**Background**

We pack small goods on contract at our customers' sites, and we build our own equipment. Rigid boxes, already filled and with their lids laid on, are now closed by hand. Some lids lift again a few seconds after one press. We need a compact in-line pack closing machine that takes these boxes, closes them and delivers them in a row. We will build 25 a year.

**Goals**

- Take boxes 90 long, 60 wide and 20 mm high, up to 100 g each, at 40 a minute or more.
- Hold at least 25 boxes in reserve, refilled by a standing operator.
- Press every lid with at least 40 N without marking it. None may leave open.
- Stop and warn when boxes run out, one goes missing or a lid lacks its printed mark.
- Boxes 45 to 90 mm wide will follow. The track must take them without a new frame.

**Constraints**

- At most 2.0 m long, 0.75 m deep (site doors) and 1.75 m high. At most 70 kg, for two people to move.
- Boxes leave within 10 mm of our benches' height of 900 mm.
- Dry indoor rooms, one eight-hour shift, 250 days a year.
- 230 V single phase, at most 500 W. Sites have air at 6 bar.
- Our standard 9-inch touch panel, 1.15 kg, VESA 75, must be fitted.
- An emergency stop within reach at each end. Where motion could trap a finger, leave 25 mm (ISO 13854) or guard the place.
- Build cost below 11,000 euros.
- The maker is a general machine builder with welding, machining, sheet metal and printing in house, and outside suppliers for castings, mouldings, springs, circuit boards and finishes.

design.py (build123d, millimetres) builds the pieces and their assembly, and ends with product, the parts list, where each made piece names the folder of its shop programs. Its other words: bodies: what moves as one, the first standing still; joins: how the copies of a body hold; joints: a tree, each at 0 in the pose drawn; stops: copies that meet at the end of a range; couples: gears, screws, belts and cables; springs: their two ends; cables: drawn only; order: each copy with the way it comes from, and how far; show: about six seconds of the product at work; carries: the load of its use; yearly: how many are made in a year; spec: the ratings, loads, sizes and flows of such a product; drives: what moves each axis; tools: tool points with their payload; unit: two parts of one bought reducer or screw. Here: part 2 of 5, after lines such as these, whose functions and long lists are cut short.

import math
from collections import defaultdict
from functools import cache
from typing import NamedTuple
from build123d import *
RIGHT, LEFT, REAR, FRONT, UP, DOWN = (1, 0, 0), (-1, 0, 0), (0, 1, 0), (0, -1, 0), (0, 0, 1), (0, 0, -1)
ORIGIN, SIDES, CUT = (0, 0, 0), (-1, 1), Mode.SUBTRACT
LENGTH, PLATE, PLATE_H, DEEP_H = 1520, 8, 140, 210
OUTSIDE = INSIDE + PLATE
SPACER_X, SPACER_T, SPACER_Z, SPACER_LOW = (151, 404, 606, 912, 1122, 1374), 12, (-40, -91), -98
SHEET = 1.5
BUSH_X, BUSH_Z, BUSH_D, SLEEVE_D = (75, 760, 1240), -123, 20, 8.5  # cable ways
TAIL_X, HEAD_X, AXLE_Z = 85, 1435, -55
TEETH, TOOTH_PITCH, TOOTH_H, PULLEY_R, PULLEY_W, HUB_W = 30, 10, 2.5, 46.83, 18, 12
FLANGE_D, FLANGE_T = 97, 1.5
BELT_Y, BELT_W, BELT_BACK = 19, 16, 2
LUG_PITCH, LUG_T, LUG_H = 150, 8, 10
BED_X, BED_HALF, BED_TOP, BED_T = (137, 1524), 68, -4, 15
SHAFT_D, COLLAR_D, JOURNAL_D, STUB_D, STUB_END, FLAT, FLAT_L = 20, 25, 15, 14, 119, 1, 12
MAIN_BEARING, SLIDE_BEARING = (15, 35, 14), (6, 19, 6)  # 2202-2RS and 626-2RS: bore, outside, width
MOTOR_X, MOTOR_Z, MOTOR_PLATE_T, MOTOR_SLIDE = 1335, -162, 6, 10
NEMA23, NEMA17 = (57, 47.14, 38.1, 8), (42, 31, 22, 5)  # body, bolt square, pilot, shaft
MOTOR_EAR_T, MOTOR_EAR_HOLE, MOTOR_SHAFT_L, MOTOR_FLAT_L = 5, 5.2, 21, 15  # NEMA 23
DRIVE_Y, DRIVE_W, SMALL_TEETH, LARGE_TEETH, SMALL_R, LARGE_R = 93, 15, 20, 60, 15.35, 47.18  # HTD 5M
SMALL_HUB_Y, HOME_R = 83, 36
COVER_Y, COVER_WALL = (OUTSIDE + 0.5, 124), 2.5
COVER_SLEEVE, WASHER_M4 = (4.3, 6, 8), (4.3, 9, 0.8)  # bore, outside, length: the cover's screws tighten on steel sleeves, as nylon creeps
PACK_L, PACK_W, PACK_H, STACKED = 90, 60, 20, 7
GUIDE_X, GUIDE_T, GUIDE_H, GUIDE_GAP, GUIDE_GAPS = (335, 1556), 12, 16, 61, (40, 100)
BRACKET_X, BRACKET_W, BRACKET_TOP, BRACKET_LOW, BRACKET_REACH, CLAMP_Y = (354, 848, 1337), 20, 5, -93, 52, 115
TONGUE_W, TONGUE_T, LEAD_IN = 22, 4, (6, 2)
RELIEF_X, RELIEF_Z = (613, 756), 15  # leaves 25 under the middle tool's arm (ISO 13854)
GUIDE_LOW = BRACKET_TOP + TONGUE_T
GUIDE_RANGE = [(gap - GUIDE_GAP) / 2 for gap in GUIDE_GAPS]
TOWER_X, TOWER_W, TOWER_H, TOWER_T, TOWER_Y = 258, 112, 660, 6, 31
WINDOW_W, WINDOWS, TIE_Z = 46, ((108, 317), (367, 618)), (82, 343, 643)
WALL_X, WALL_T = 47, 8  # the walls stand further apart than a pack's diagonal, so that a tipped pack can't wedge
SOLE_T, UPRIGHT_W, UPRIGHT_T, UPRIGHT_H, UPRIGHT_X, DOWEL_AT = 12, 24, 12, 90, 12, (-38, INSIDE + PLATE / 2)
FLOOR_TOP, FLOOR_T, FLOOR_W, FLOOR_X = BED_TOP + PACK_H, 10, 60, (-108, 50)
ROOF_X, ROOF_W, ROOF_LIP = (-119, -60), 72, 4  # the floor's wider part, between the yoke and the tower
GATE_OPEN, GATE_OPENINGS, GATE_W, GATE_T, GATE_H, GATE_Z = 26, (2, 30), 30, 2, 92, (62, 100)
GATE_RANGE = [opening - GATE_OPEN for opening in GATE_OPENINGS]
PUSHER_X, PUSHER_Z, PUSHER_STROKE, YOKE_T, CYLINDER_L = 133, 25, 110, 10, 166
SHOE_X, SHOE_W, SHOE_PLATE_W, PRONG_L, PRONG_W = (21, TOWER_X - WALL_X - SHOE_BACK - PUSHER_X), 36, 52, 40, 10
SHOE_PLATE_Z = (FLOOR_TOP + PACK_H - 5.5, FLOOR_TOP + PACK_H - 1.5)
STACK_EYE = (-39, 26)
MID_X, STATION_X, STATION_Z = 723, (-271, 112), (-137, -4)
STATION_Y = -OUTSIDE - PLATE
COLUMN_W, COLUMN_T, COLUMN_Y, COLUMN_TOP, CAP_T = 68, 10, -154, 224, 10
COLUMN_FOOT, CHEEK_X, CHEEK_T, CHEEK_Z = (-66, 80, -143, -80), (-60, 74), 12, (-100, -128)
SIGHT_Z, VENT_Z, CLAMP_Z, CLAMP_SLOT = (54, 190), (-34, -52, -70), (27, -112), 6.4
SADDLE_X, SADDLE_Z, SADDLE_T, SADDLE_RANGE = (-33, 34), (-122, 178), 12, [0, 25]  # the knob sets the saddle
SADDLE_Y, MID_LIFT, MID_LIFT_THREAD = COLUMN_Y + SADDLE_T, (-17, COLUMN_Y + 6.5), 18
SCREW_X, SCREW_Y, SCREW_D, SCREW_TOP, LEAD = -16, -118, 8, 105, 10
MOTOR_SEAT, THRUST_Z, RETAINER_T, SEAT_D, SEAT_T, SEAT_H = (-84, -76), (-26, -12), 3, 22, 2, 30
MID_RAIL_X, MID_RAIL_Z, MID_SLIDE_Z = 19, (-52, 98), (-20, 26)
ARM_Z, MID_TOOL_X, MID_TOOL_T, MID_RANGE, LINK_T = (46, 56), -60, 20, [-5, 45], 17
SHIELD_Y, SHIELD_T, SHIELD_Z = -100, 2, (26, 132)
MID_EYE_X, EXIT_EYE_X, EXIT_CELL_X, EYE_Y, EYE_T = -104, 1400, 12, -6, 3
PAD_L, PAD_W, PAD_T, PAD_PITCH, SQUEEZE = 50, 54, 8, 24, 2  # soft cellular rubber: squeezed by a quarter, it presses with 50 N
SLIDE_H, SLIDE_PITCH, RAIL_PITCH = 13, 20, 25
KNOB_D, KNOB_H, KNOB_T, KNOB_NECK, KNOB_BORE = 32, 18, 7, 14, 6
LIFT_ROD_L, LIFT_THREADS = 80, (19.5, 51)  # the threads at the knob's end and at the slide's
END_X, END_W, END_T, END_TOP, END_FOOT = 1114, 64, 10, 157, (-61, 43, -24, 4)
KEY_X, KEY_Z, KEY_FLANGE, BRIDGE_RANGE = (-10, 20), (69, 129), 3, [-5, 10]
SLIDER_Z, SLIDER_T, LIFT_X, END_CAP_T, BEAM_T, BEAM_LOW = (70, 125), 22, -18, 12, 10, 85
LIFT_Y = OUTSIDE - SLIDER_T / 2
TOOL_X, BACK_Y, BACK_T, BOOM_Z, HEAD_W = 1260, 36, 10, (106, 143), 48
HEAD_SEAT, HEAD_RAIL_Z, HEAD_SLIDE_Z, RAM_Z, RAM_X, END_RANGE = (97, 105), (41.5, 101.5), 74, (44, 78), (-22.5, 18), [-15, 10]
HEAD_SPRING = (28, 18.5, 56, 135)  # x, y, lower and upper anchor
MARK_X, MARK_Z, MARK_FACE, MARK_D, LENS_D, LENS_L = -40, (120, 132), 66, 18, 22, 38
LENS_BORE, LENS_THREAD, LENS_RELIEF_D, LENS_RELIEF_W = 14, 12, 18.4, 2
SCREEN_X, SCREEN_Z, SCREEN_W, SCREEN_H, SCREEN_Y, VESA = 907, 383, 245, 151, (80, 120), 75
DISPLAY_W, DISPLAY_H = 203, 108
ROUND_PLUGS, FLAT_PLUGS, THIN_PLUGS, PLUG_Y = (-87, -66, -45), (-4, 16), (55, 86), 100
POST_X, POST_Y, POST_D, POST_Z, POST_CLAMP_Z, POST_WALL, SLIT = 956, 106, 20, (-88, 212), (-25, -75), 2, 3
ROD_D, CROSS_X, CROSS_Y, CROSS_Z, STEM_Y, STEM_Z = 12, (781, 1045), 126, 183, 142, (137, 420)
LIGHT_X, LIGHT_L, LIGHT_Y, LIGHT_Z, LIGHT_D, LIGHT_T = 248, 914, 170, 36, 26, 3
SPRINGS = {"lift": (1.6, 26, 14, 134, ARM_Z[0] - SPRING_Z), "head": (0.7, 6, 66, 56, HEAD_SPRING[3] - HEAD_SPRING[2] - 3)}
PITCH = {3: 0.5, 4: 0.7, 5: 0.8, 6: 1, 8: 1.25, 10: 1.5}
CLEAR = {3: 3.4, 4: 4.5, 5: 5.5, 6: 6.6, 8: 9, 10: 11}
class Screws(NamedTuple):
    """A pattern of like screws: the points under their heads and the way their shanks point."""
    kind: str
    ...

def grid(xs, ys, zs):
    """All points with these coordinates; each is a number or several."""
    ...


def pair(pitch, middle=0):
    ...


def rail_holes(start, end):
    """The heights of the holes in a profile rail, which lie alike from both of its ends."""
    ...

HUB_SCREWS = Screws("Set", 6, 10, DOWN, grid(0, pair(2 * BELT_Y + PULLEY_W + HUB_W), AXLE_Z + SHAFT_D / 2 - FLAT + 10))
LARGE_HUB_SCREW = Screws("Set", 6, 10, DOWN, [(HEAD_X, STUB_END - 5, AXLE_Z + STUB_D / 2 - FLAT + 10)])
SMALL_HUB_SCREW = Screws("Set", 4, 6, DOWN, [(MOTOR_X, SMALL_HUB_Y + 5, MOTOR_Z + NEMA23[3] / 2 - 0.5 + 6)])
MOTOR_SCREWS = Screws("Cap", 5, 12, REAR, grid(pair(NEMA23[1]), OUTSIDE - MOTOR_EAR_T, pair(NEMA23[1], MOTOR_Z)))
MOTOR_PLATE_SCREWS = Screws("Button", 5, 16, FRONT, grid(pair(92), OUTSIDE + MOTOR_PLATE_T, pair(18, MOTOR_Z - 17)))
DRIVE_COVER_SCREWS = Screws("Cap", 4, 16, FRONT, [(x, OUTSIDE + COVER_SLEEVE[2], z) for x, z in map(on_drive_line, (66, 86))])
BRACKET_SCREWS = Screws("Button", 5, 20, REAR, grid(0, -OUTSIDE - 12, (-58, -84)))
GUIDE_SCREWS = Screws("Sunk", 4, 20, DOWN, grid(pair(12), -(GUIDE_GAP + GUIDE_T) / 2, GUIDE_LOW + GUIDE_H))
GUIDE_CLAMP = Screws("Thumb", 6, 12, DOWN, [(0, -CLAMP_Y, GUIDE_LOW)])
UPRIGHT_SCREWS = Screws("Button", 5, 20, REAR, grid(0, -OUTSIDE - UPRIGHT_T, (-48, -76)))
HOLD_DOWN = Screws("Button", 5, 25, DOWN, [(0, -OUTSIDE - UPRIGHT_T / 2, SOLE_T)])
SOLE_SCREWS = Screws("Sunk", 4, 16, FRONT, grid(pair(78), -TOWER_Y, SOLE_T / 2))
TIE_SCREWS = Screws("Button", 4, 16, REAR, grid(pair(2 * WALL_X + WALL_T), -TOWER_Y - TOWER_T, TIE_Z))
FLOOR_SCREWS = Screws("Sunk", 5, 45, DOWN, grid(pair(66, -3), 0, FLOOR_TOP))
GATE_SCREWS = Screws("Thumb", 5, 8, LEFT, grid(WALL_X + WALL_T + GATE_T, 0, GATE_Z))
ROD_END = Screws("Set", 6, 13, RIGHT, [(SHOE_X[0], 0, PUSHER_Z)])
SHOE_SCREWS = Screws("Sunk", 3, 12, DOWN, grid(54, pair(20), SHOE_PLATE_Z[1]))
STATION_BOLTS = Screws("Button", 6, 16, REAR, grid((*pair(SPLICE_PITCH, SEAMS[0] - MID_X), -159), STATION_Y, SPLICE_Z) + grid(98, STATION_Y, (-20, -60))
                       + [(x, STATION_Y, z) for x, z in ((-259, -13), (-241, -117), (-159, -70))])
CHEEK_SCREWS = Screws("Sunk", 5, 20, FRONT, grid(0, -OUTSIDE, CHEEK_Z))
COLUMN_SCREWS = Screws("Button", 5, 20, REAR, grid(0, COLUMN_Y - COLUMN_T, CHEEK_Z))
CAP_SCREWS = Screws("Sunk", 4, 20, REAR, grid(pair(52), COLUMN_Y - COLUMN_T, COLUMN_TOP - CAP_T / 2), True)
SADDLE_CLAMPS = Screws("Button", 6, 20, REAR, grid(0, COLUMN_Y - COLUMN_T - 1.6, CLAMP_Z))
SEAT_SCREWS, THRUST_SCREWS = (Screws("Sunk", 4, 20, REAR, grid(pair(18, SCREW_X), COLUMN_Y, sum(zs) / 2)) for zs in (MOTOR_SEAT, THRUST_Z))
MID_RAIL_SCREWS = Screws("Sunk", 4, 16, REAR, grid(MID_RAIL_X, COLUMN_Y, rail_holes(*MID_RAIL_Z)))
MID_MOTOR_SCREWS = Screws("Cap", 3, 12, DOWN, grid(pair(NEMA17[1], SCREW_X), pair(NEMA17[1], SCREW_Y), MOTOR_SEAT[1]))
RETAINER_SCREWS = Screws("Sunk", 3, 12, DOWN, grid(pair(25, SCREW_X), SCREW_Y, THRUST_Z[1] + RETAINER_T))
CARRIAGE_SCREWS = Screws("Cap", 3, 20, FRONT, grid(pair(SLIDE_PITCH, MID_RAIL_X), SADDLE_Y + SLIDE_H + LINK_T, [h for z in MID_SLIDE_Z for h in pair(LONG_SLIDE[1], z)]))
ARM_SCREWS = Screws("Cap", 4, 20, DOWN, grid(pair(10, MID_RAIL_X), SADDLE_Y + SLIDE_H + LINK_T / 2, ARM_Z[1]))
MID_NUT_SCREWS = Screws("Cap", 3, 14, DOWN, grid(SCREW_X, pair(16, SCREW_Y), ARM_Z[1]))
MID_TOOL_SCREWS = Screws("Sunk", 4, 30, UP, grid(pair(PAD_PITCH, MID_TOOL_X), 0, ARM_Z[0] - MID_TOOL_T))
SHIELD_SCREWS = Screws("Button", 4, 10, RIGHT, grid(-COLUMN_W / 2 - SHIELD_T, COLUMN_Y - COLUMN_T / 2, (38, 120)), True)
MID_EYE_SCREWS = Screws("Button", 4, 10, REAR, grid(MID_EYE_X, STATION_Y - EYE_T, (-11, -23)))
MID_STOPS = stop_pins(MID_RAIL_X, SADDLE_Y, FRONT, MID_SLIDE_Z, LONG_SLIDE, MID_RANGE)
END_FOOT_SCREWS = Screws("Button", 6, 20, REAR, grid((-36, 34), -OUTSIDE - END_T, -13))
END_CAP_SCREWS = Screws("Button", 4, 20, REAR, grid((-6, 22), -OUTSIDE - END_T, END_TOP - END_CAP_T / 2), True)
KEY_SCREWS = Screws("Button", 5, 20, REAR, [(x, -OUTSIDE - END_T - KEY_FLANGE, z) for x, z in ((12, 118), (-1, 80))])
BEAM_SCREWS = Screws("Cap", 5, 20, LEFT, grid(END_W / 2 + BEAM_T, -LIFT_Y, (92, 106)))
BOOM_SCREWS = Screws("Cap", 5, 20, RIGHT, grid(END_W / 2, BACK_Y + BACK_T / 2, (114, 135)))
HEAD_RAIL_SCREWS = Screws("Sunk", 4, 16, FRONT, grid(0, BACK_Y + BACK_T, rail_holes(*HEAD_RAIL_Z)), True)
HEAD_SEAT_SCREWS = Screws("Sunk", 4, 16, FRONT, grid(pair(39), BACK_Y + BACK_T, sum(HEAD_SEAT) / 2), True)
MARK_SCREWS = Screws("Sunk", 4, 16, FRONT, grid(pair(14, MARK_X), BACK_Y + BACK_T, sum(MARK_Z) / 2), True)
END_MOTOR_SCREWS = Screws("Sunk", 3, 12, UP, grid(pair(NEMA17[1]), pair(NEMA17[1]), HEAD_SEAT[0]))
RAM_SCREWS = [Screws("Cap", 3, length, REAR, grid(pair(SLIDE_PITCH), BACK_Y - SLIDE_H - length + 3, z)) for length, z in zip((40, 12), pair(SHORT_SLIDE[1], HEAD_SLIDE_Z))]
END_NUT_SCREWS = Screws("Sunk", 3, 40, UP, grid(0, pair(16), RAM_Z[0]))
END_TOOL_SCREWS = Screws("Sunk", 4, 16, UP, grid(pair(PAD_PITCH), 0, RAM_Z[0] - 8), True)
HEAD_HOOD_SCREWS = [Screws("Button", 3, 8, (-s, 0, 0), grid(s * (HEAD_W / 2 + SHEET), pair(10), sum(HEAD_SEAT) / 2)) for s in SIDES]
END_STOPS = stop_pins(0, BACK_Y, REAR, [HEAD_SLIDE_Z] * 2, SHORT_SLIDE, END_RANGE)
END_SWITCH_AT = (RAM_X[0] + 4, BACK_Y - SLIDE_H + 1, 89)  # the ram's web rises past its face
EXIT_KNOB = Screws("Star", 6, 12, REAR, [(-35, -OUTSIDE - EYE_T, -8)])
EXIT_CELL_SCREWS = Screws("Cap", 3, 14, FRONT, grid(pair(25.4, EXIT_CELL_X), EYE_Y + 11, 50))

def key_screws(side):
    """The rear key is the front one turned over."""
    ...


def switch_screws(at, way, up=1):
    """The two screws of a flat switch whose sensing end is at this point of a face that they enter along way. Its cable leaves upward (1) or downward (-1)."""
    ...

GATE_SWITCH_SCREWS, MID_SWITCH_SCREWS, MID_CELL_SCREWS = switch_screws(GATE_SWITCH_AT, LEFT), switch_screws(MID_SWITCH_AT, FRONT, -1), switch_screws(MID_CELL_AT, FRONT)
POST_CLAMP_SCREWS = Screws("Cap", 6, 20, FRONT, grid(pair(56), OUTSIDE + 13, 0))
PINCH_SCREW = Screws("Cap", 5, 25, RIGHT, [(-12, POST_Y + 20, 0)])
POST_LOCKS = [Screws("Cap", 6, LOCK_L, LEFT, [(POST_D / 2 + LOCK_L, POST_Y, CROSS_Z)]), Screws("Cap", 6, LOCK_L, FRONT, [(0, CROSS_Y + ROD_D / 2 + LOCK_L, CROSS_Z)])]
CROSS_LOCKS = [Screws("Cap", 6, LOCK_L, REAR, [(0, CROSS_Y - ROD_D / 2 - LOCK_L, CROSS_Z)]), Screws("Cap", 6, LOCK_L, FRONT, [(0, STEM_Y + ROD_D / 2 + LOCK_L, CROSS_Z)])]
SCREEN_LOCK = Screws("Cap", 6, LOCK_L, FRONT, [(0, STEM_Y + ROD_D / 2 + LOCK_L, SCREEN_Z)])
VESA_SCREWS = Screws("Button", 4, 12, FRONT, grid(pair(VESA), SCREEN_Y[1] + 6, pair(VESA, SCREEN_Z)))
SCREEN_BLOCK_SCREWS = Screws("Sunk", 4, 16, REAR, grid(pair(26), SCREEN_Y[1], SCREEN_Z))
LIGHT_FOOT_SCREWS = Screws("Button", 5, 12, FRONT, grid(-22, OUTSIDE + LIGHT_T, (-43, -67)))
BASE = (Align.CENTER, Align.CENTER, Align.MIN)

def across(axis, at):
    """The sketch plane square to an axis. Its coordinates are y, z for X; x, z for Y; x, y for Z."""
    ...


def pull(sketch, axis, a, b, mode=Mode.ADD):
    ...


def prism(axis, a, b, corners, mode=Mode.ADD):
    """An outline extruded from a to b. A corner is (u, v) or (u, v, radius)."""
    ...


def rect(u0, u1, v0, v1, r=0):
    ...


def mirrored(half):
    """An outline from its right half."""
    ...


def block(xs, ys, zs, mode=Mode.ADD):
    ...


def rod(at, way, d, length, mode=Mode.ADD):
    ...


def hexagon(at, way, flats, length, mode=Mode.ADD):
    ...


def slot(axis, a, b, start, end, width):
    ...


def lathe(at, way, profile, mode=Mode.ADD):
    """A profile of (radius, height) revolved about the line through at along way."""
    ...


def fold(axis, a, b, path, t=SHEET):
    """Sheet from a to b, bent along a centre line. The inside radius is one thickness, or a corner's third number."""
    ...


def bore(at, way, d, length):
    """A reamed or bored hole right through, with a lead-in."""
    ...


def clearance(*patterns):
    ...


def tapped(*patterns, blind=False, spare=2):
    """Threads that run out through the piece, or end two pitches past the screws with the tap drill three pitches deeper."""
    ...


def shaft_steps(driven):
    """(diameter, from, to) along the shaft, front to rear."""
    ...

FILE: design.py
def shaft(driven):
    steps = shaft_steps(driven)
    profile = [(0, steps[0][1])]
    for d, a, b in steps:
        lead = 0.5 if d < COLLAR_D else 0.3
        profile += [(d / 2 - lead, a), (d / 2, a + lead)] if a < 0 else [(d / 2, a)]
        profile += [(d / 2, b - lead), (d / 2 - lead, b)] if b > 0 else [(d / 2, b)]
    with BuildPart() as axle:
        lathe(ORIGIN, REAR, [*profile, (0, steps[-1][2])])
        for _, y, _ in HUB_SCREWS.points:  # each pulley's set screw lies in line with a tooth gap, so flats in line keep the lugs of both belts abreast
            block(pair(SHAFT_D), pair(FLAT_L, y), (SHAFT_D / 2 - FLAT, SHAFT_D), CUT)
        if driven:
            block(pair(STUB_D), (STUB_END - FLAT_L, STUB_END), (STUB_D / 2 - FLAT, STUB_D), CUT)
    return axle.part


def make_head_shaft():
    return shaft(True)


def make_tail_shaft():
    return shaft(False)


def toothed(y0, y1, r, teeth, mouth, root, depth):
    """The rim of a timing pulley about Y."""
    with BuildSketch(across("Y", y0)) as rim:
        Circle(r)
        with PolarLocations(r, teeth, start_angle=90):
            Polygon((0.5, -mouth / 2), (0.5, mouth / 2), (-depth, root / 2), (-depth, -root / 2), align=None, mode=CUT)
    pull(rim, "Y", y0, y1)


def make_transport_pulley():
    y0, y1 = pair(PULLEY_W, BELT_Y)
    with BuildPart() as pulley:
        toothed(y0, y1, PULLEY_R, TEETH, 6.6, 3.6, TOOTH_H + 0.1)
        for y in (y0 - FLANGE_T, y1):
            rod((0, y, 0), REAR, FLANGE_D, FLANGE_T)
        rod((0, y1, 0), REAR, 40, HUB_W)
        rod((0, y0 - FLANGE_T, 0), REAR, SHAFT_D, FLANGE_T + PULLEY_W + HUB_W, CUT)
        rod((0, HUB_SCREWS.points[1][1], 0), UP, 6, 21, CUT)
    return pulley.part


def make_transport_belt():
    """Drawn from the tail shaft. It has teeth all round; here only along both runs"""
    run = HEAD_X - TAIL_X
    tooth = ((-2.65, 0), (-1.75, TOOTH_H), (1.75, TOOTH_H), (2.65, 0))
    upper = [(0, PULLEY_R), *[(x + u, PULLEY_R - v) for x in range(2 * TOOTH_PITCH, run - TOOTH_PITCH, TOOTH_PITCH) for u, v in tooth], (run, PULLEY_R)]
    with BuildPart() as belt:
        with BuildSketch(across("Y", -BELT_W / 2)) as section:
            SlotCenterPoint((run / 2, 0), (run, 0), 2 * (PULLEY_R + BELT_BACK))
            with BuildLine():
                Polyline(*upper)
                Polyline(*[(u, -v) for u, v in upper])
                ThreePointArc((0, PULLEY_R), (-PULLEY_R, 0), (0, -PULLEY_R))
                ThreePointArc((run, PULLEY_R), (run + PULLEY_R, 0), (run, -PULLEY_R))
            make_face(mode=CUT)
        pull(section, "Y", *pair(BELT_W))
    return belt.part


@cache
def make_lugs(count):
    """Pairs of lugs on the backs of the two belts, drawn from a shaft."""
    with BuildPart() as lugs:
        with Locations(grid([k * LUG_PITCH for k in range(count)], pair(2 * BELT_Y), PULLEY_R + BELT_BACK)):
            Box(LUG_T, BELT_W, LUG_H, align=BASE)
    return lugs.part


def make_large_pulley():
    y0, y1 = DRIVE_Y - 1, DRIVE_Y + DRIVE_W + 1
    with BuildPart() as pulley:
        toothed(y0, y1, LARGE_R, LARGE_TEETH, 3.6, 1.8, 2.1)
        rod((0, y1, 0), REAR, 34, STUB_END - y1)
        rod((0, y0, 0), REAR, STUB_D, STUB_END - y0, CUT)
        rod((0, LARGE_HUB_SCREW.points[0][1], 0), UP, 6, 18, CUT)
        for x in pair(2 * HOME_R):  # the home switch sees one of these holes at each lug
            rod((x, y0, 0), REAR, 10, y1 - y0, CUT)
    return pulley.part


def make_small_pulley():
    y0, y1 = DRIVE_Y - 0.5, DRIVE_Y + DRIVE_W + 0.5
    with BuildPart() as pulley:
        toothed(y0, y1, SMALL_R, SMALL_TEETH, 3.6, 1.8, 2.1)
        for y in (y0 - 1, y1):
            rod((0, y, 0), REAR, 36, 1)
        rod((0, SMALL_HUB_Y, 0), REAR, 22, y0 - SMALL_HUB_Y)  # the hub faces the motor, so that its screw meets the shaft's flat
        rod((0, SMALL_HUB_Y, 0), REAR, NEMA23[3], 30, CUT)
        rod((0, SMALL_HUB_SCREW.points[0][1], 0), UP, 4, 12, CUT)
    return pulley.part


def belt_outline(y0, y1, margin, mode=Mode.ADD):
    """The loop round both drive pulleys, drawn from the motor shaft."""
    centre, a, b = Vector(HEAD_X - MOTOR_X, AXLE_Z - MOTOR_Z), SMALL_R + margin, LARGE_R + margin
    way, open_by = centre.normalized(), math.degrees(math.acos((a - b) / centre.length))
    left, right = way.rotate(Axis.Z, open_by), way.rotate(Axis.Z, -open_by)
    with BuildSketch(across("Y", y0)) as loop:
        with BuildLine():
            ThreePointArc(left * a, -way * a, right * a)
            Line(right * a, centre + right * b)
            ThreePointArc(centre + right * b, centre + way * b, centre + left * b)
            Line(centre + left * b, left * a)
        make_face()
    pull(loop, "Y", y0, y1, mode)


def make_drive_belt():  # without its teeth
    with BuildPart() as belt:
        belt_outline(DRIVE_Y, DRIVE_Y + DRIVE_W, 1.7)
        belt_outline(DRIVE_Y, DRIVE_Y + DRIVE_W, 0, CUT)
    return belt.part


def motor_plate_outline(spare):
    return mirrored([(59 + spare, MOTOR_Z - 35, 5), (59 + spare, MOTOR_Z + 14, 5), (34 + spare, MOTOR_Z + 33 + 0.1 * spare, 5)])


def make_drive_cover():
    """Its rim reaches down to the side plate, and steps over the motor plate."""
    with BuildPart() as cover:
        belt_outline(*COVER_Y, 5 + COVER_WALL)
        fillet(cover.faces().sort_by(Axis.Y)[-1].edges(), 3)
        belt_outline(COVER_Y[0], COVER_Y[1] - COVER_WALL, 5, CUT)
        prism("Y", OUTSIDE, COVER_Y[0] + MOTOR_PLATE_T, [(x, z - MOTOR_Z, r) for x, z, r in motor_plate_outline(MOTOR_SLIDE / 2 + 0.5)], CUT)
        for x, y, z in DRIVE_COVER_SCREWS.points:
            lathe((x - MOTOR_X, OUTSIDE, z - MOTOR_Z), REAR, rect(0, 7, 0, COVER_Y[1] - OUTSIDE - 1))
            rod((x - MOTOR_X, y, z - MOTOR_Z), REAR, WASHER_M4[1] + 1, 40, CUT)
            rod((x - MOTOR_X, y, z - MOTOR_Z), FRONT, COVER_SLEEVE[1] + 0.3, COVER_SLEEVE[2], CUT)
    return cover.part


def make_motor_plate():
    y0, y1 = OUTSIDE, OUTSIDE + MOTOR_PLATE_T
    with BuildPart() as plate:
        prism("Y", y0, y1, motor_plate_outline(0))
        rod((0, y0, MOTOR_Z), REAR, NEMA23[2] + 0.3, MOTOR_PLATE_T, CUT)  # NEMA 23
        tapped(MOTOR_SCREWS)
        for x, _, z in MOTOR_PLATE_SCREWS.points:
            slot("Y", y0, y1, (x - MOTOR_SLIDE / 2, z), (x + MOTOR_SLIDE / 2, z), CLEAR[5])
    return plate.part


NEMA17_HOLES = Screws("Cap", 3, 3.5, DOWN, grid(pair(NEMA17[1]), pair(NEMA17[1]), 0))


@cache
def make_stepper(size, length):
    """Its face lies at z = 0, and the shaft points up."""
    half, _, pilot, shaft_d = size[0] / 2, *size[1:]
    with BuildPart() as motor:
        for z0, z1, corner in ((-length, 9 - length, 2), (9 - length, -9, 5), (-9, 0, 2)):
            prism("Z", z0, z1, mirrored([(half - corner, -half), (half, corner - half), (half, half - corner), (half - corner, half)]))
        rod(ORIGIN, UP, pilot, 1.6)
        rod((0, 0, 1.6), DOWN, shaft_d + 0.2, 21.6, CUT)
        for x, y, _ in grid(pair(size[1]), pair(size[1]), 0):
            if size == NEMA23:  # plain holes in four ears, with room behind them for screw heads
                rod((x, y, 0), DOWN, MOTOR_EAR_HOLE, MOTOR_EAR_T, CUT)
                prism("Z", -length, -MOTOR_EAR_T, rect(*pair(18, 1.15 * x), *pair(18, 1.15 * y), 5), CUT)
            else:
                rod((x, y, 0), DOWN, NEMA17_HOLES.d, NEMA17_HOLES.length + 2 * PITCH[NEMA17_HOLES.d], CUT)
    return motor.part


def make_conveyor_rotor():
    with BuildPart() as rotor:
        rod((0, 0, -19.9), UP, NEMA23[3], 19.9 + MOTOR_SHAFT_L)
        block(pair(10), (-10, 0.5 - NEMA23[3] / 2), (MOTOR_SHAFT_L - MOTOR_FLAT_L, MOTOR_SHAFT_L), CUT)
    return rotor.part


def make_barrel_sensor():
    """M8 x 1; the sensing face lies at z = 0."""
    with BuildPart() as sensor:
        lathe(ORIGIN, DOWN, [(0, 0), (4, 0), (4, 30), (2.5, 31), (2.5, 35), (0, 35)])
    return sensor.part


# ---------------------------------------------------------------- side guides

def make_guide_bracket():
    foot, reach = -OUTSIDE - 12, -OUTSIDE - BRACKET_REACH
    with BuildPart() as bracket:
        prism("X", *pair(BRACKET_W), [(-OUTSIDE, BRACKET_LOW), (-OUTSIDE, BRACKET_TOP), (reach, BRACKET_TOP, 2), (reach, -14, 4), (foot, -48, 8), (foot, BRACKET_LOW, 3)])
        clearance(BRACKET_SCREWS)
        tapped(GUIDE_CLAMP, blind=True)
    return bracket.part


def make_guide_tongue():
    ends = [-CLAMP_Y + travel for travel in GUIDE_RANGE]
    with BuildPart() as tongue:
        prism("Z", BRACKET_TOP, GUIDE_LOW, [(-TONGUE_W / 2, ends[0] - 9, 6), (TONGUE_W / 2, ends[0] - 9, 6), (TONGUE_W / 2, -GUIDE_GAP / 2 - 0.5, 1), (-TONGUE_W / 2, -GUIDE_GAP / 2 - 0.5, 1)])
        slot("Z", BRACKET_TOP, GUIDE_LOW, (0, ends[0] + 0.15), (0, ends[1] - 0.15), 6.4)
        tapped(GUIDE_SCREWS)
    return tongue.part


def make_side_guide():
    """Drawn from the first bracket; both faces have a lead-in, so that one piece serves both sides."""
    x0, x1 = (x - BRACKET_X[0] for x in GUIDE_X)
    y0, y1, (long, deep) = -GUIDE_GAP / 2 - GUIDE_T, -GUIDE_GAP / 2, LEAD_IN
    with BuildPart() as guide:
        prism("Z", GUIDE_LOW, GUIDE_LOW + GUIDE_H, [(x0, y0 + deep), (x0 + long, y0), (x1, y0), (x1, y1), (x0 + long, y1), (x0, y1 - deep)])
        block([x - BRACKET_X[0] for x in RELIEF_X], (y0, y1), (RELIEF_Z, GUIDE_LOW + GUIDE_H), CUT)
        clearance(GUIDE_SCREWS.along(*[x - BRACKET_X[0] for x in BRACKET_X]))
    return guide.part


# ---------------------------------------------------------------- magazine and pusher

def tower_plate(side):
    faces = sorted((side * TOWER_Y, side * (TOWER_Y + TOWER_T)))
    with BuildPart() as plate:
        prism("Y", *faces, mirrored([(TOWER_W / 2, 0), (TOWER_W / 2, TOWER_H, 3)]))
        for low, high in WINDOWS:
            prism("Y", *faces, rect(*pair(WINDOW_W), low, high, 3), CUT)
        clearance(TIE_SCREWS.on(side), SOLE_SCREWS.on(side))
        if side > 0:
            rod((STACK_EYE[0], faces[0], STACK_EYE[1]), REAR, 8, TOWER_T, CUT)  # M8 x 1
    return plate.part


def make_tower_front():
    return tower_plate(-1)


def make_tower_rear():
    return tower_plate(1)


def tower_wall(side, low):
    """The entry (-1) or exit (1) wall, tapped for its tie screws."""
    faces = sorted((side * WALL_X, side * (WALL_X + WALL_T)))
    prism("X", *faces, rect(-TOWER_Y, TOWER_Y, low, TOWER_H - 6))
    for bottom, top in ((150, WINDOWS[0][1]), WINDOWS[1]):
        prism("X", *faces, rect(-13, 13, bottom, top, 8), CUT)
    tapped(TIE_SCREWS, TIE_SCREWS.on(1), blind=True)


def make_entry_wall():
    with BuildPart() as wall:
        tower_wall(-1, FLOOR_TOP + PACK_H + 1)
    return wall.part


def make_exit_wall():
    with BuildPart() as wall:
        tower_wall(1, FLOOR_TOP + GATE_OPENINGS[1] + 1)
        tapped(GATE_SCREWS, GATE_SWITCH_SCREWS)
    return wall.part


def make_tower_sole():
    with BuildPart() as sole:
        prism("Z", 0, SOLE_T, mirrored([(TOWER_W / 2, -TOWER_Y - TOWER_T), (TOWER_W / 2, -OUTSIDE - UPRIGHT_T, 6)]))
        tapped(SOLE_SCREWS, blind=True)
        rod((UPRIGHT_X, HOLD_DOWN.points[0][1], 0), UP, CLEAR[6], SOLE_T, CUT)  # wide, as one dowel places the tower
        rod((DOWEL_AT[0], -DOWEL_AT[1], 0), UP, 4.1, SOLE_T, CUT)
    return sole.part


def make_upright():
    with BuildPart() as upright:
        prism("Y", -OUTSIDE - UPRIGHT_T, -OUTSIDE, mirrored([(UPRIGHT_W / 2, 0), (UPRIGHT_W / 2, -UPRIGHT_H, 4)]))
        clearance(UPRIGHT_SCREWS)
        tapped(HOLD_DOWN, blind=True)
    return upright.part


def make_magazine_floor():
    """Covers the lugs from the yoke to the gate. Ahead of the tower it stands on the bed on both sides of the belts, and its lip reaches under the cylinder's nut."""
    low, (x0, x1), (lip, root), inner, outer = FLOOR_TOP - FLOOR_T, FLOOR_X, ROOF_X, FLOOR_W / 2, ROOF_W / 2
    half = [(x1, inner, 0), (root, inner, 3), (root, outer, 0), (lip, outer, 0)]
    with BuildPart() as floor:
        prism("Z", low, FLOOR_TOP, [*half, *[(x, -y, r) for x, y, r in reversed(half)]])
        prism("Y", *pair(FLOOR_W), [(x1 - 8, FLOOR_TOP), (x1, FLOOR_TOP - 3), (x1, FLOOR_TOP)], CUT)
        block((lip, x0), pair(ROOF_W), (low + ROOF_LIP, FLOOR_TOP), CUT)
        for s in SIDES:
            block((lip, root), (s * inner, s * outer), (BED_TOP, low))
        clearance(FLOOR_SCREWS)
    return floor.part


def make_gate():
    faces, low = (WALL_X + WALL_T, WALL_X + WALL_T + GATE_T), FLOOR_TOP + GATE_OPEN
    with BuildPart() as gate:
        prism("X", *faces, rect(*pair(GATE_W), low, low + GATE_H, 4))
        for z in GATE_Z:
            slot("X", *faces, (0, z - GATE_RANGE[1] + 0.1), (0, z - GATE_RANGE[0] - 0.1), 5.3)
    return gate.part


def make_flat_switch():
    """It lies on y = 0; its sensing end is at z = 0."""
    with BuildPart() as switch:
        prism("Z", 0, 28, rect(-5, 5, 0, 6, 0.5))
        clearance(switch_screws(ORIGIN, FRONT))
    return switch.part


def make_cylinder_yoke():
    end = OUTSIDE + UPRIGHT_T
    with BuildPart() as yoke:
        prism("X", *pair(YOKE_T), mirrored([(32, 8, 4), (32, 0), (end, 0), (end, SOLE_T), (70, SOLE_T, 8), (32, PUSHER_Z + 3, 8), (14, PUSHER_Z + 3, 2), (14, PUSHER_Z + 14, 8)]))
        rod((-YOKE_T / 2, 0, PUSHER_Z), RIGHT, 16.4, YOKE_T, CUT)  # nose of an ISO 6432 cylinder, M16 x 1.5
        clearance(HOLD_DOWN, HOLD_DOWN.on(1))
    return yoke.part


CYLINDER_PORTS = (8 - CYLINDER_L, -12)


def make_cylinder():
    """ISO 6432, with a flow-control elbow on each port; the shoulder of its nose lies at x = 0."""
    with BuildPart() as cylinder:
        lathe(ORIGIN, RIGHT, [(0, -CYLINDER_L), (10, -CYLINDER_L), (10, 17 - CYLINDER_L), (8.7, 17 - CYLINDER_L), (8.7, -20), (10, -20), (10, 0), (8, 0), (8, 18), (3.05, 18), (3.05, -PUSHER_STROKE - 10), (0, -PUSHER_STROKE - 10)])
        for x, way in zip(CYLINDER_PORTS, (DOWN, LEFT)):
            rod((x, -8, 0), FRONT, 9, 18)
            rod((x, -21, 0), way, 8, 14)
    return cylinder.part


def make_piston_rod():
    with BuildPart() as piston:
        rod((38, 0, 0), LEFT, 6, PUSHER_STROKE + 47.9)
    return piston.part


def make_pusher_shoe():
    """It slides on the magazine's floor, which keeps it from turning."""
    with BuildPart() as shoe:
        prism("Z", FLOOR_TOP + 0.2, SHOE_PLATE_Z[0], rect(*SHOE_X, *pair(SHOE_W), 3))
        tapped(ROD_END, SHOE_SCREWS, blind=True)
    return shoe.part


def make_shoe_plate():
    """Carries the stack while the rod is out. Its prongs pass the cylinder's nut and yoke."""
    (root, nose), outer = SHOE_X, SHOE_PLATE_W / 2
    half = [(nose, outer, 3), (root - PRONG_L, outer, 3), (root - PRONG_L, outer - PRONG_W, 3), (root, outer - PRONG_W, 4)]
    with BuildPart() as plate:
        prism("Z", *SHOE_PLATE_Z, [*half, *[(x, -y, r) for x, y, r in reversed(half)]])
        clearance(SHOE_SCREWS)
    return plate.part


@cache
def make_pack_stack(count):
    with BuildPart() as packs:
        block(pair(PACK_L), pair(PACK_W), (0, count * PACK_H))
        for k in range(1, count):  # the edges of boxes that lie on each other
            block(pair(PACK_L), pair(PACK_W), pair(0.8, k * PACK_H), CUT)
            block(pair(PACK_L - 2), pair(PACK_W - 2), pair(0.8, k * PACK_H))
    return packs.part


def make_pack_row():
    """Six packs, each ahead of the pair of lugs that pushes it. They are drawn as one row"""
    with BuildPart() as packs:
        with Locations([(k * LUG_PITCH, 0) for k in range(6)]):
            Box(PACK_L, PACK_W, PACK_H, align=BASE)
    return packs.part


# ---------------------------------------------------------------- middle station

def make_station_plate():
    """It also splices the first two sections of the front plate."""
    with BuildPart() as plate:
        prism("Y", STATION_Y, -OUTSIDE, rect(*STATION_X, *STATION_Z, 4))
        clearance(STATION_BOLTS, CHEEK_SCREWS.along(*CHEEK_X))
        tapped(MID_EYE_SCREWS)
        for z in SPACER_Z:
            rod((SPACER_X[2] - MID_X, STATION_Y, z), REAR, 11, PLATE, CUT)
        slot("Y", STATION_Y, -OUTSIDE, (BUSH_X[1] - MID_X, BUSH_Z), (BUSH_X[1] - MID_X, STATION_Z[0] - 5), BUSH_D + 6)
    return plate.part


def make_cheek():
    with BuildPart() as cheek:
        prism("X", *pair(CHEEK_T), [(STATION_Y, STATION_Z[0]), (STATION_Y, COLUMN_FOOT[3] + 14, 2), (COLUMN_Y, COLUMN_FOOT[3], 2), (COLUMN_Y, STATION_Z[0])])
        tapped(CHEEK_SCREWS, COLUMN_SCREWS, blind=True)
    return cheek.part


def make_column():
    """The saddle's two clamp screws run in its long slot and in the short one at its foot."""
    faces, half, (x0, x1, low, knee) = (COLUMN_Y - COLUMN_T, COLUMN_Y), COLUMN_W / 2, COLUMN_FOOT
    play = (CLAMP_SLOT - SADDLE_CLAMPS.d) / 2 - 0.05
    with BuildPart() as column:
        prism("Y", *faces, [(x0, low, 4), (x1, low, 4), (x1, knee, 4), (half, knee, 6), (half, COLUMN_TOP), (-half, COLUMN_TOP), (-half, knee, 6), (x0, knee, 4)])
        slot("Y", *faces, (0, CLAMP_Z[0] - 0.5), (0, SIGHT_Z[1] - CLAMP_SLOT / 2), CLAMP_SLOT)
        slot("Y", *faces, (0, CLAMP_Z[1] + SADDLE_RANGE[0] + play), (0, CLAMP_Z[1] + SADDLE_RANGE[1] - play), CLAMP_SLOT)
        for z in VENT_Z:
            slot("Y", *faces, (-15, z), (17, z), 8)
        clearance(COLUMN_SCREWS.along(*CHEEK_X), CAP_SCREWS)
        tapped(SHIELD_SCREWS, blind=True)
    return column.part


def make_saddle():
    """Carries rail, screw and motor, and stiffens the column across its vents. The lift rod runs through its top into a window"""
    (x0, x1), (low, top), shoulder, (x, y) = SADDLE_X, SADDLE_Z, MID_RAIL_Z[1] + 12, MID_LIFT
    window = top - MID_LIFT_THREAD
    with BuildPart() as saddle:
        prism("Y", COLUMN_Y, SADDLE_Y, [(x0, low, 3), (x1, low, 3), (x1, shoulder, 3), (8, shoulder, 3), (8, SIGHT_Z[0], 3), (-4, SIGHT_Z[0], 3), (-4, top, 3), (x0, top, 3)])
        prism("Y", COLUMN_Y, SADDLE_Y, rect(x - 6, x + 5, window - SADDLE_RANGE[1] - 1, window, 2), CUT)
        rod((x, y, top), DOWN, 6, MID_LIFT_THREAD, CUT)
        clearance(SEAT_SCREWS, THRUST_SCREWS, MID_RAIL_SCREWS)
        tapped(SADDLE_CLAMPS, MID_SWITCH_SCREWS, MID_STOPS)
    return saddle.part


def make_motor_seat():
    with BuildPart() as seat:
        prism("Z", *MOTOR_SEAT, [(SCREW_X - 21, SADDLE_Y), (SCREW_X + 21, SADDLE_Y), (SCREW_X + 21, SCREW_Y + 21, 3), (SCREW_X - 21, SCREW_Y + 21, 3)])
        rod((SCREW_X, SCREW_Y, MOTOR_SEAT[0]), UP, NEMA17[2] + 0.3, 8, CUT)  # NEMA 17
        clearance(MID_MOTOR_SCREWS)
        tapped(SEAT_SCREWS, blind=True)
    return seat.part


def bearing_seat(at, way, d, depth, through):
    r = d / 2
    lathe(at, way, [(0, 0), (r + 0.3, 0), (r, 0.3), (r, depth), (r - 1.5, depth), (r - 1.5, through), (0, through)], CUT)


def make_thrust_block():
    with BuildPart() as housing:
        prism("Z", *THRUST_Z, rect(*pair(34, SCREW_X), SADDLE_Y, SCREW_Y + 15, 1))
        bearing_seat((SCREW_X, SCREW_Y, THRUST_Z[1]), DOWN, SLIDE_BEARING[1], 2 * SLIDE_BEARING[2], THRUST_Z[1] - THRUST_Z[0])
        tapped(THRUST_SCREWS, blind=True)
        tapped(RETAINER_SCREWS)
        for p in RETAINER_SCREWS.points:
            rod(p, DOWN, 3, 20, CUT)
    return housing.part


def make_retainer():
    """Holds the thrust bearings down by their outer rings"""
    with BuildPart() as plate:
        prism("Z", THRUST_Z[1], THRUST_Z[1] + RETAINER_T, rect(*pair(34, SCREW_X), *pair(28, SCREW_Y), 3))
        rod((SCREW_X, SCREW_Y, THRUST_Z[1]), UP, 15, RETAINER_T, CUT)
        clearance(RETAINER_SCREWS)
    return plate.part


SEAT_STEPS = [(14.7, -2.5, 0), (SPRINGS["lift"][1] + 1, 0, SEAT_T), (SEAT_D, SEAT_T, SEAT_H)]  # pilot, flange and sleeve: diameter, from, to


def make_spring_seat():
    """Its pilot sits in the retainer, and its sleeve keeps the lift spring off the turning screw. The flange lies on z = 0"""
    r = SCREW_D / 2 + 0.5
    with BuildPart() as seat:
        lathe(ORIGIN, UP, [(r, SEAT_STEPS[0][1]), *[(d / 2, z) for d, *zs in SEAT_STEPS for z in zs][:-1], (SEAT_D / 2, SEAT_H - 1), (SEAT_D / 2 - 1, SEAT_H), (r, SEAT_H)])
    return seat.part


def make_column_cap():
    with BuildPart() as cap:
        prism("Z", COLUMN_TOP - CAP_T, COLUMN_TOP, rect(*pair(COLUMN_W), COLUMN_Y, COLUMN_Y + 20, 1))
        rod((*MID_LIFT, COLUMN_TOP), DOWN, 6.2, CAP_T, CUT)
        tapped(CAP_SCREWS, blind=True)
    return cap.part


def make_lift_knob():
    """Its bore is tapped for the lift rod."""
    r, neck, under = KNOB_D / 2, KNOB_NECK / 2, KNOB_H - KNOB_T
    with BuildPart() as knob:
        lathe(ORIGIN, UP, [(KNOB_BORE / 2, 0), (neck - 0.3, 0), (neck, 0.3), (neck, under), (r - 1, under), (r, under + 1), (r, KNOB_H - 1), (r - 1, KNOB_H), (KNOB_BORE / 2, KNOB_H)])
        rod((0, 0, 6), FRONT, 4, neck, CUT)
    return knob.part


def make_lift_rod():
    """It turns in its cap on the plain, greased shank between its two threads"""
    with BuildPart() as stud:
        rod(ORIGIN, DOWN, KNOB_BORE, LIFT_ROD_L)
        chamfer(stud.edges().filter_by(GeomType.CIRCLE), 0.5)
    return stud.part


@cache
def make_profile_rail(length):
    """MGN12, tapped from its back; it lies on y = 0 and starts at z = 0."""
    with BuildPart() as rail:
        prism("Z", 0, length, mirrored([(6, 0), (6, 4.5), (5, 5.5), (6, 6.5), (6, 8)]))
        for z in rail_holes(0, length):
            rod((0, 0, z), REAR, 4, 7.4, CUT)
    return rail.part


def carriage_holes(slide):
    return Screws("Cap", 3, 2.5, FRONT, grid(pair(SLIDE_PITCH), SLIDE_H, pair(slide[1])))


def make_carriage(slide):
    with BuildPart() as carriage:
        prism("Z", *pair(slide[0]), mirrored([(13.5, SLIDE_H), (13.5, 3), (6.05, 3), (6.05, 4.5), (5.1, 5.5), (6.05, 6.5), (6.05, 8.05)]))
        for p in carriage_holes(slide).points:
            rod(p, FRONT, 3, 3.5, CUT)
    return carriage.part


def make_carriage_block():
    with BuildPart() as link:
        block(pair(28, MID_RAIL_X), (SADDLE_Y + SLIDE_H, SADDLE_Y + SLIDE_H + LINK_T), (MID_SLIDE_Z[0] - 16, ARM_Z[0]))
        clearance(CARRIAGE_SCREWS)
        tapped(ARM_SCREWS, blind=True)
    return link.part

def make_tool_arm():
    """Its left edge turns toward the tool 25 behind the finger shield."""
    back, tool = SADDLE_Y + SLIDE_H + 1, pair(PAD_L, MID_TOOL_X)
    with BuildPart() as arm:
        prism("Z", *ARM_Z, [(-32, SADDLE_Y + 7, 2), (0, SADDLE_Y + 7, 2), (0, back, 1.5), (33, back, 2), (33, -108, 10), (tool[1], PAD_W / 2, 4), (tool[0], PAD_W / 2, 4),
                            (tool[0], -PAD_W / 2, 4), (-32, SHIELD_Y + 30, 6)])
        rod((SCREW_X, SCREW_Y, ARM_Z[0]), UP, 10.4, 10, CUT)
        clearance(ARM_SCREWS, MID_NUT_SCREWS)
        tapped(MID_TOOL_SCREWS)
    return arm.part


def make_finger_shield():
    """Fixed on the column's edge."""
    x, y, (low, top) = -COLUMN_W / 2 - SHIELD_T / 2, SHIELD_Y + SHIELD_T / 2, SHIELD_Z
    with BuildPart() as shield:
        fold("Z", low, ARM_Z[1] - 2, [(x, COLUMN_Y - COLUMN_T), (x, y), (x - 12, y)], SHIELD_T)
        prism("X", *pair(SHIELD_T, x), [(COLUMN_Y - COLUMN_T, low), (y - 7, low), (y - 7, top, 4), (COLUMN_Y - COLUMN_T, top, 4)])
        prism("Y", *pair(SHIELD_T, y), [(-79, -14, 3), (x - 7, -14, 3), (x - 7, ARM_Z[1] - 2), (x - 12, ARM_Z[1] - 2), (-79, 42, 3)])
        clearance(SHIELD_SCREWS)
    return shield.part


def make_middle_tool_plate():
    with BuildPart() as plate:
        prism("Z", ARM_Z[0] - MID_TOOL_T, ARM_Z[0], rect(*pair(PAD_L, MID_TOOL_X), *pair(PAD_W), 4))
        clearance(MID_TOOL_SCREWS)
    return plate.part


def make_pad():
    with BuildPart() as pad:
        prism("Z", -PAD_T, 0, rect(*pair(PAD_L), *pair(PAD_W), 4))
        for x in pair(PAD_PITCH):
            rod((x, 0, 0), DOWN, 10, PAD_T, CUT)
    return pad.part


def make_slide_rotor():
    with BuildPart() as rotor:
        rod((0, 0, -19.9), UP, NEMA17[3], 42.9)
    return rotor.part


def make_coupling():
    with BuildPart() as coupling:
        lathe(ORIGIN, UP, [(2.5, 0), (9.5, 0), (9.5, 8), (8, 8), (8, 17), (9.5, 17), (9.5, 25), (2.5, 25)])
    return coupling.part


def make_lead_screw():
    """With its journal as the supplier turns it. A nut clamps both thrust bearings against its shoulder; the short upper end runs free."""
    r, shoulder = SCREW_D / 2, THRUST_Z[1]
    with BuildPart() as screw:
        lathe(ORIGIN, UP, [(0, -59), (2.5, -59), (2.5, -34), (3, -34), (3, shoulder), (r, shoulder), (r, SCREW_TOP - 0.5), (r - 0.5, SCREW_TOP), (0, SCREW_TOP)])
    return screw.part


NUT_HOLES = Screws("Cap", 3, 2.5, UP, grid(0, pair(16), 0))


def make_lead_nut():
    with BuildPart() as nut:
        lathe(ORIGIN, UP, [(4.05, 0), (11, 0), (11, 3.5), (5.1, 3.5), (5.1, 14), (4.05, 14)])
        tapped(NUT_HOLES._replace(length=-2.5))
    return nut.part


def eye_path(face, low, top):
    """The centre line of a bracket that rises from a face at the front, and reaches over the side guide."""
    return [(face - EYE_T / 2, low), (face - EYE_T / 2, 28, 4), (EYE_Y - EYE_T / 2, 28, 4), (EYE_Y - EYE_T / 2, top)]


def make_middle_eye_bracket():
    with BuildPart() as bracket:
        fold("X", *pair(24, MID_EYE_X), eye_path(STATION_Y, -30, 68), EYE_T)
        clearance(MID_EYE_SCREWS)
        tapped(MID_CELL_SCREWS)
    return bracket.part


def make_photocell():
    """It lies on y = 0, with its holes on the z axis, and looks along -x."""
    with BuildPart() as cell:
        prism("Y", 0, 11, rect(-16, 4, -15.5, 15.5, 1.5))
        for z in pair(25.4):
            rod((0, 0, z), REAR, 3.2, 11, CUT)
    return cell.part


# ---------------------------------------------------------------- end station

def make_end_column():
    faces, half, (x0, x1, low, knee) = (-OUTSIDE - END_T, -OUTSIDE), END_W / 2, END_FOOT
    with BuildPart() as column:
        prism("Y", *faces, [(x0, low, 4), (x1, low, 4), (x1, knee - 8, 4), (half, knee, 4), (half, END_TOP, 3), (-half, END_TOP, 3), (-half, knee + 10, 6), (x0, knee - 8, 4)])
        prism("Y", *faces, rect(*KEY_X, KEY_Z[0] + BRIDGE_RANGE[0], KEY_Z[1] + BRIDGE_RANGE[1], 3.5), CUT)
        prism("Y", *faces, rect(*KEY_X, 23, 56, 3.5), CUT)
        clearance(END_FOOT_SCREWS, END_CAP_SCREWS)
    return column.part


def make_end_cap():
    with BuildPart() as cap:
        block(pair(END_W - 4), (-OUTSIDE, SLIDER_T - OUTSIDE), (END_TOP - END_CAP_T, END_TOP))
        rod((LIFT_X, -LIFT_Y, END_TOP), DOWN, 6.2, END_CAP_T, CUT)
        tapped(END_CAP_SCREWS._replace(length=30))
    return cap.part


def make_slider():
    with BuildPart() as slider:
        block((2 - END_W / 2, END_W / 2), (-OUTSIDE, SLIDER_T - OUTSIDE), SLIDER_Z)
        rod((LIFT_X, -LIFT_Y, SLIDER_Z[1]), DOWN, 6, 18, CUT)
        rod((LIFT_X, -LIFT_Y, SLIDER_Z[0]), UP, 7, SLIDER_Z[1] - SLIDER_Z[0] - 18, CUT)
        tapped(KEY_SCREWS._replace(length=30), key_screws(1).on(1)._replace(length=30))
        tapped(BEAM_SCREWS, blind=True)
    return slider.part


def make_guide_key():
    """Its body runs in the column's window and stops short of the slider, so that its screws clamp the column under its flange."""
    face, low, top = -OUTSIDE - END_T, KEY_Z[0] + 0.05, KEY_Z[1] - 0.05
    with BuildPart() as key:
        prism("Y", face, -OUTSIDE - 0.5, rect(KEY_X[0] + 0.1, KEY_X[1] - 0.1, low, top, 4))
        prism("Y", face - KEY_FLANGE, face, rect(KEY_X[0] - 3, KEY_X[1] + 3, low, top, 4))
        clearance(KEY_SCREWS)
    return key.part


def make_bridge_beam():
    with BuildPart() as beam:
        prism("X", END_W / 2, END_W / 2 + BEAM_T, mirrored([(OUTSIDE - 1, BEAM_LOW, 3), (OUTSIDE - 1, SLIDER_Z[1], 3), (56, BOOM_Z[1], 3)]))
        clearance(BEAM_SCREWS, BEAM_SCREWS.on(1), BOOM_SCREWS)
    return beam.part


def make_boom():
    """The arm from the bridge, which is also the back of the head."""
    root, half, (low, top), ear = END_X + END_W / 2 + BEAM_T - TOOL_X, HEAD_W / 2 + 1, BOOM_Z, HEAD_SPRING[0] + 6
    with BuildPart() as boom:
        prism("Y", BACK_Y, BACK_Y + BACK_T, [(root, low), (-half - 2, low, 6), (-half - 2, 32, 3), (half, 32, 3), (half, top - 20, 3), (ear, top - 16, 3), (ear, top, 3), (root, top)])
        clearance(HEAD_RAIL_SCREWS, HEAD_SEAT_SCREWS, MARK_SCREWS)
        tapped(END_STOPS)
        rod(END_SWITCH_AT, REAR, 8, 30, CUT)  # M8 x 1
        tapped(BOOM_SCREWS.along(END_X - TOOL_X), blind=True)
        rod((HEAD_SPRING[0], BACK_Y, HEAD_SPRING[3]), REAR, 3, BACK_T, CUT)
    return boom.part


def make_head_seat():
    with BuildPart() as seat:
        prism("Z", *HEAD_SEAT, mirrored([(HEAD_W / 2, -22, 2), (HEAD_W / 2, BACK_Y), (15, BACK_Y), (15, BACK_Y - SLIDE_H - 1, 3.5)]))
        rod((0, 0, HEAD_SEAT[0]), UP, NEMA17[2] + 0.3, 8, CUT)  # NEMA 17
        clearance(END_MOTOR_SCREWS)
        tapped(HEAD_SEAT_SCREWS, *HEAD_HOOD_SCREWS, blind=True)
    return seat.part


def make_motor_screw():
    """The shaft of a linear stepper: a lead screw."""
    with BuildPart() as screw:
        rod((0, 0, -19.9), UP, NEMA17[3], 21.7)
        rod((0, 0, 1.8), UP, SCREW_D, HEAD_SEAT[1] - RAM_Z[1] - END_RANGE[0] - 1.8)
    return screw.part


def make_ram():
    front, web, back = RAM_SCREWS[0].points[0][1], RAM_SCREWS[1].points[0][1], BACK_Y - SLIDE_H
    with BuildPart() as ram:
        block(RAM_X, (front, back), RAM_Z)
        block(RAM_X, (web, back), (RAM_Z[1], RAM_Z[1] + 8))
        rod((0, 0, RAM_Z[1]), DOWN, 9, END_RANGE[1] - END_RANGE[0] + 1, CUT)
        clearance(*RAM_SCREWS, END_NUT_SCREWS)
        tapped(END_TOOL_SCREWS, Screws("Set", 3, 6, LEFT, [(RAM_X[1], *HEAD_SPRING[1:3])]), blind=True)
    return ram.part


def make_end_tool_plate():
    """A change part that carries the pad, with a raised nose at its downstream end."""
    low, top = RAM_Z[0] - 8, RAM_Z[0]
    with BuildPart() as plate:
        prism("Y", *pair(PAD_W), [(-PAD_L / 2, low), (48, low), (48, low + 4), (37, top + 16), (33, top + 16), (33, top, 8.5), (-PAD_L / 2, top)])
        clearance(END_TOOL_SCREWS)
    return plate.part


def make_head_hood():
    x, y, low, top = HEAD_W / 2 + SHEET / 2, -23.5 - SHEET / 2, RAM_Z[0] + END_RANGE[1] + 7, HEAD_SEAT[1] + 47
    with BuildPart() as hood:
        fold("Z", low - 4, top, [(-x, 12), (-x, y), (x, y), (x, 12)])
        slot("Y", y - 1, y + 1, (0, low + 4), (0, top - 8), 8)
        for s in SIDES:
            slot("Y", y - 1, y + 1, (s * 8, 93), (s * 17, 93), 2.5)
        clearance(*HEAD_HOOD_SCREWS)
    return hood.part


@cache
def make_spring_anchor(length):
    with BuildPart() as anchor:
        rod(ORIGIN, DOWN, 3, 6)
        hexagon(ORIGIN, UP, 5.5, 4)
        lathe(ORIGIN, UP, [(0, 4), (1.5, 4), (1.5, length + 3), (2.5, length + 3), (2.5, length + 4), (0, length + 4)])
    return anchor.part


def make_sensor_holder():
    with BuildPart() as holder:
        prism("Z", *MARK_Z, [(MARK_X - 13, -15, 6), (MARK_X + 13, -15, 6), (MARK_X + 13, BACK_Y), (MARK_X - 13, BACK_Y)])
        rod((MARK_X, 0, MARK_Z[0]), UP, MARK_D, MARK_Z[1] - MARK_Z[0], CUT)  # M18 x 1
        tapped(MARK_SCREWS, blind=True)
    return holder.part


def make_mark_sensor():
    """M18 x 1 with its plug; the lens lies at z = 0."""
    with BuildPart() as sensor:
        lathe(ORIGIN, UP, [(0, 0), (9, 0), (9, 76), (6, 78), (6, 84), (7, 84), (7, 98), (4.5, 104), (4.5, 114), (0, 114)])
    return sensor.part


def make_lens_tube():
    """A shade against stray light, screwed on the sensor's M18 x 1 barrel until its shoulder seats on the rim of the sensor's face."""
    shoulder = LENS_L - LENS_THREAD
    with BuildPart() as tube:
        lathe(ORIGIN, UP, rect(LENS_BORE / 2, LENS_D / 2, 0, LENS_L))
        rod((0, 0, shoulder), UP, MARK_D, LENS_THREAD, CUT)
        rod((0, 0, shoulder), UP, LENS_RELIEF_D, LENS_RELIEF_W, CUT)
    return tube.part


def make_exit_eye_bracket():
    with BuildPart() as bracket:
        fold("X", -48, 46, eye_path(-OUTSIDE, -17, 56), EYE_T)
        prism("Z", 20, 60, rect(-60, -22, -62, 10, 5), CUT)
        prism("Y", -OUTSIDE - EYE_T, -OUTSIDE, rect(-14, 60, -30, 10, 5), CUT)
        clearance(EXIT_KNOB)
        tapped(EXIT_CELL_SCREWS)
    return bracket.part


# ---------------------------------------------------------------- screen, light, stop buttons, air panel

def make_post_clamp():
    """Slit, and drawn shut by the pinch screw."""
    foot = POST_CLAMP_SCREWS.points[0][1]
    with BuildPart() as clamp:
        prism("Z", *pair(20), mirrored([(36, OUTSIDE), (36, foot, 2), (16, foot, 6.5), (16, POST_Y + 8, 6), (12, POST_Y + 12, 6.5), (12, POST_Y + 27, 2)]))
        bore((0, POST_Y, 10), DOWN, POST_D + 0.05, 20)
        clearance(POST_CLAMP_SCREWS, PINCH_SCREW._replace(length=12))
        tapped(PINCH_SCREW)
        block(pair(SLIT), (POST_Y, POST_Y + 27), pair(20), CUT)
    return clamp.part


def make_post():
    with BuildPart() as post:
        lathe(ORIGIN, UP, rect(POST_D / 2 - POST_WALL, POST_D / 2, 0, POST_Z[1] - POST_Z[0]))
    return post.part


def make_post_cap():
    """Its three barbs are drawn as the tube bends them."""
    r = POST_D / 2 - POST_WALL
    barbs = [corner for z in (-12, -8, -4) for corner in ((r - 1, z), (r + 0.04, z + 1.5), (r + 0.04, z + 2.5), (r - 1, z + 2.5))]
    with BuildPart() as cap:
        lathe(ORIGIN, UP, [(0, -12), *barbs, (r - 1, 0), (13, 0), (13, 10), (8, 16), (0, 16)])
    return cap.part


def make_cross_rod():
    with BuildPart() as bar:
        rod(ORIGIN, RIGHT, ROD_D, CROSS_X[1] - CROSS_X[0])
    return bar.part


def make_screen_stem():
    with BuildPart() as bar:
        rod(ORIGIN, UP, ROD_D, STEM_Z[1] - STEM_Z[0])
    return bar.part


def make_post_cross_clamp():
    with BuildPart() as clamp:
        prism("Z", *pair(26, CROSS_Z), rect(-16, 20, POST_Y - 16, CROSS_Y + 16, 3))
        bore((0, POST_Y, CROSS_Z - 13), UP, POST_D + 0.1, 26)
        bore((-16, CROSS_Y, CROSS_Z), RIGHT, ROD_D + 0.1, 36)
        tapped(*POST_LOCKS)
    return clamp.part


def make_rod_cross_clamp():
    with BuildPart() as clamp:
        prism("Z", *pair(24, CROSS_Z), rect(-12, 12, CROSS_Y - 16, STEM_Y + 16, 3))
        bore((0, STEM_Y, CROSS_Z + 12), DOWN, ROD_D + 0.1, 24)
        bore((12, CROSS_Y, CROSS_Z), LEFT, ROD_D + 0.1, 24)
        tapped(*CROSS_LOCKS)
    return clamp.part


def make_screen_block():
    with BuildPart() as clamp:
        prism("Z", *pair(36, SCREEN_Z), rect(-20, 20, SCREEN_Y[1] + 6, STEM_Y + 16, 2))
        bore((0, STEM_Y, SCREEN_Z - 18), UP, ROD_D + 0.1, 36)
        tapped(SCREEN_LOCK)
        tapped(SCREEN_BLOCK_SCREWS, blind=True)
    return clamp.part


def make_screen_plate():  # VESA 75
    with BuildPart() as plate:
        prism("Y", SCREEN_Y[1], SCREEN_Y[1] + 6, rect(*pair(VESA + 18), *pair(VESA + 18, SCREEN_Z), 8))
        clearance(VESA_SCREWS, SCREEN_BLOCK_SCREWS)
    return plate.part


SCREEN_LOW = SCREEN_Z - SCREEN_H / 2
SOCKETS = Screws("Set", 8, 5, UP, grid(ROUND_PLUGS + FLAT_PLUGS + THIN_PLUGS, PLUG_Y, SCREEN_LOW))


def make_screen_case():
    with BuildPart() as case:
        prism("Y", *SCREEN_Y, rect(*pair(SCREEN_W), *pair(SCREEN_H, SCREEN_Z), 10))
        chamfer(case.faces().sort_by(Axis.Y)[-1].edges(), 6)
        prism("Y", SCREEN_Y[0], SCREEN_Y[0] + 3, rect(*pair(SCREEN_W - 12), *pair(SCREEN_H - 12, SCREEN_Z), 5), CUT)
        for x in (-26, 36, 72):  # blanking caps
            rod((x, PLUG_Y, SCREEN_LOW), DOWN, 10, 4)
        for s in (VESA_SCREWS, SOCKETS):
            for p in s.points:
                rod(p, s.way, s.d, s.length + 2 * PITCH[s.d], CUT)
    return case.part


def make_screen_bezel():
    with BuildPart() as bezel:
        prism("Y", SCREEN_Y[0], SCREEN_Y[0] + 3, rect(*pair(SCREEN_W - 12), *pair(SCREEN_H - 12, SCREEN_Z), 5))
        prism("Y", SCREEN_Y[0], SCREEN_Y[0] + 3, rect(*pair(DISPLAY_W), *pair(DISPLAY_H, SCREEN_Z + 2)), CUT)
    return bezel.part


def make_display():
    with BuildPart() as display:
        prism("Y", SCREEN_Y[0] + 0.5, SCREEN_Y[0] + 3, rect(*pair(DISPLAY_W), *pair(DISPLAY_H, SCREEN_Z + 2)))
    return display.part


PLUG_L = 40


@cache
def make_plug(d):
    with BuildPart() as plug:
        lathe(ORIGIN, DOWN, [(0, -5), (4, -5), (4, 0), (d / 2, 0), (d / 2, 14), (0.4 * d, 15), (0.4 * d, 24), (d / 2, 25), (d / 2, PLUG_L - 6), (0.3 * d, PLUG_L), (0, PLUG_L)])
    return plug.part


def make_light_bracket():
    x, y = -LIGHT_T / 2, OUTSIDE + LIGHT_T / 2
    with BuildPart() as bracket:
        fold("Z", -76, -34, [(-32, y), (x, y), (x, y + 24)], LIGHT_T)
        prism("X", -LIGHT_T, 0, [(y + 20, -76), (y + 36, -76, 10), (LIGHT_Y + 16, LIGHT_Z - 8, 10), (LIGHT_Y + 12, LIGHT_Z + 16, 10), (LIGHT_Y - 12, LIGHT_Z + 14, 10), (y + 20, -34)])
        rod((-LIGHT_T, LIGHT_Y, LIGHT_Z), RIGHT, CLEAR[5], LIGHT_T, CUT)
        clearance(LIGHT_FOOT_SCREWS)
    return bracket.part
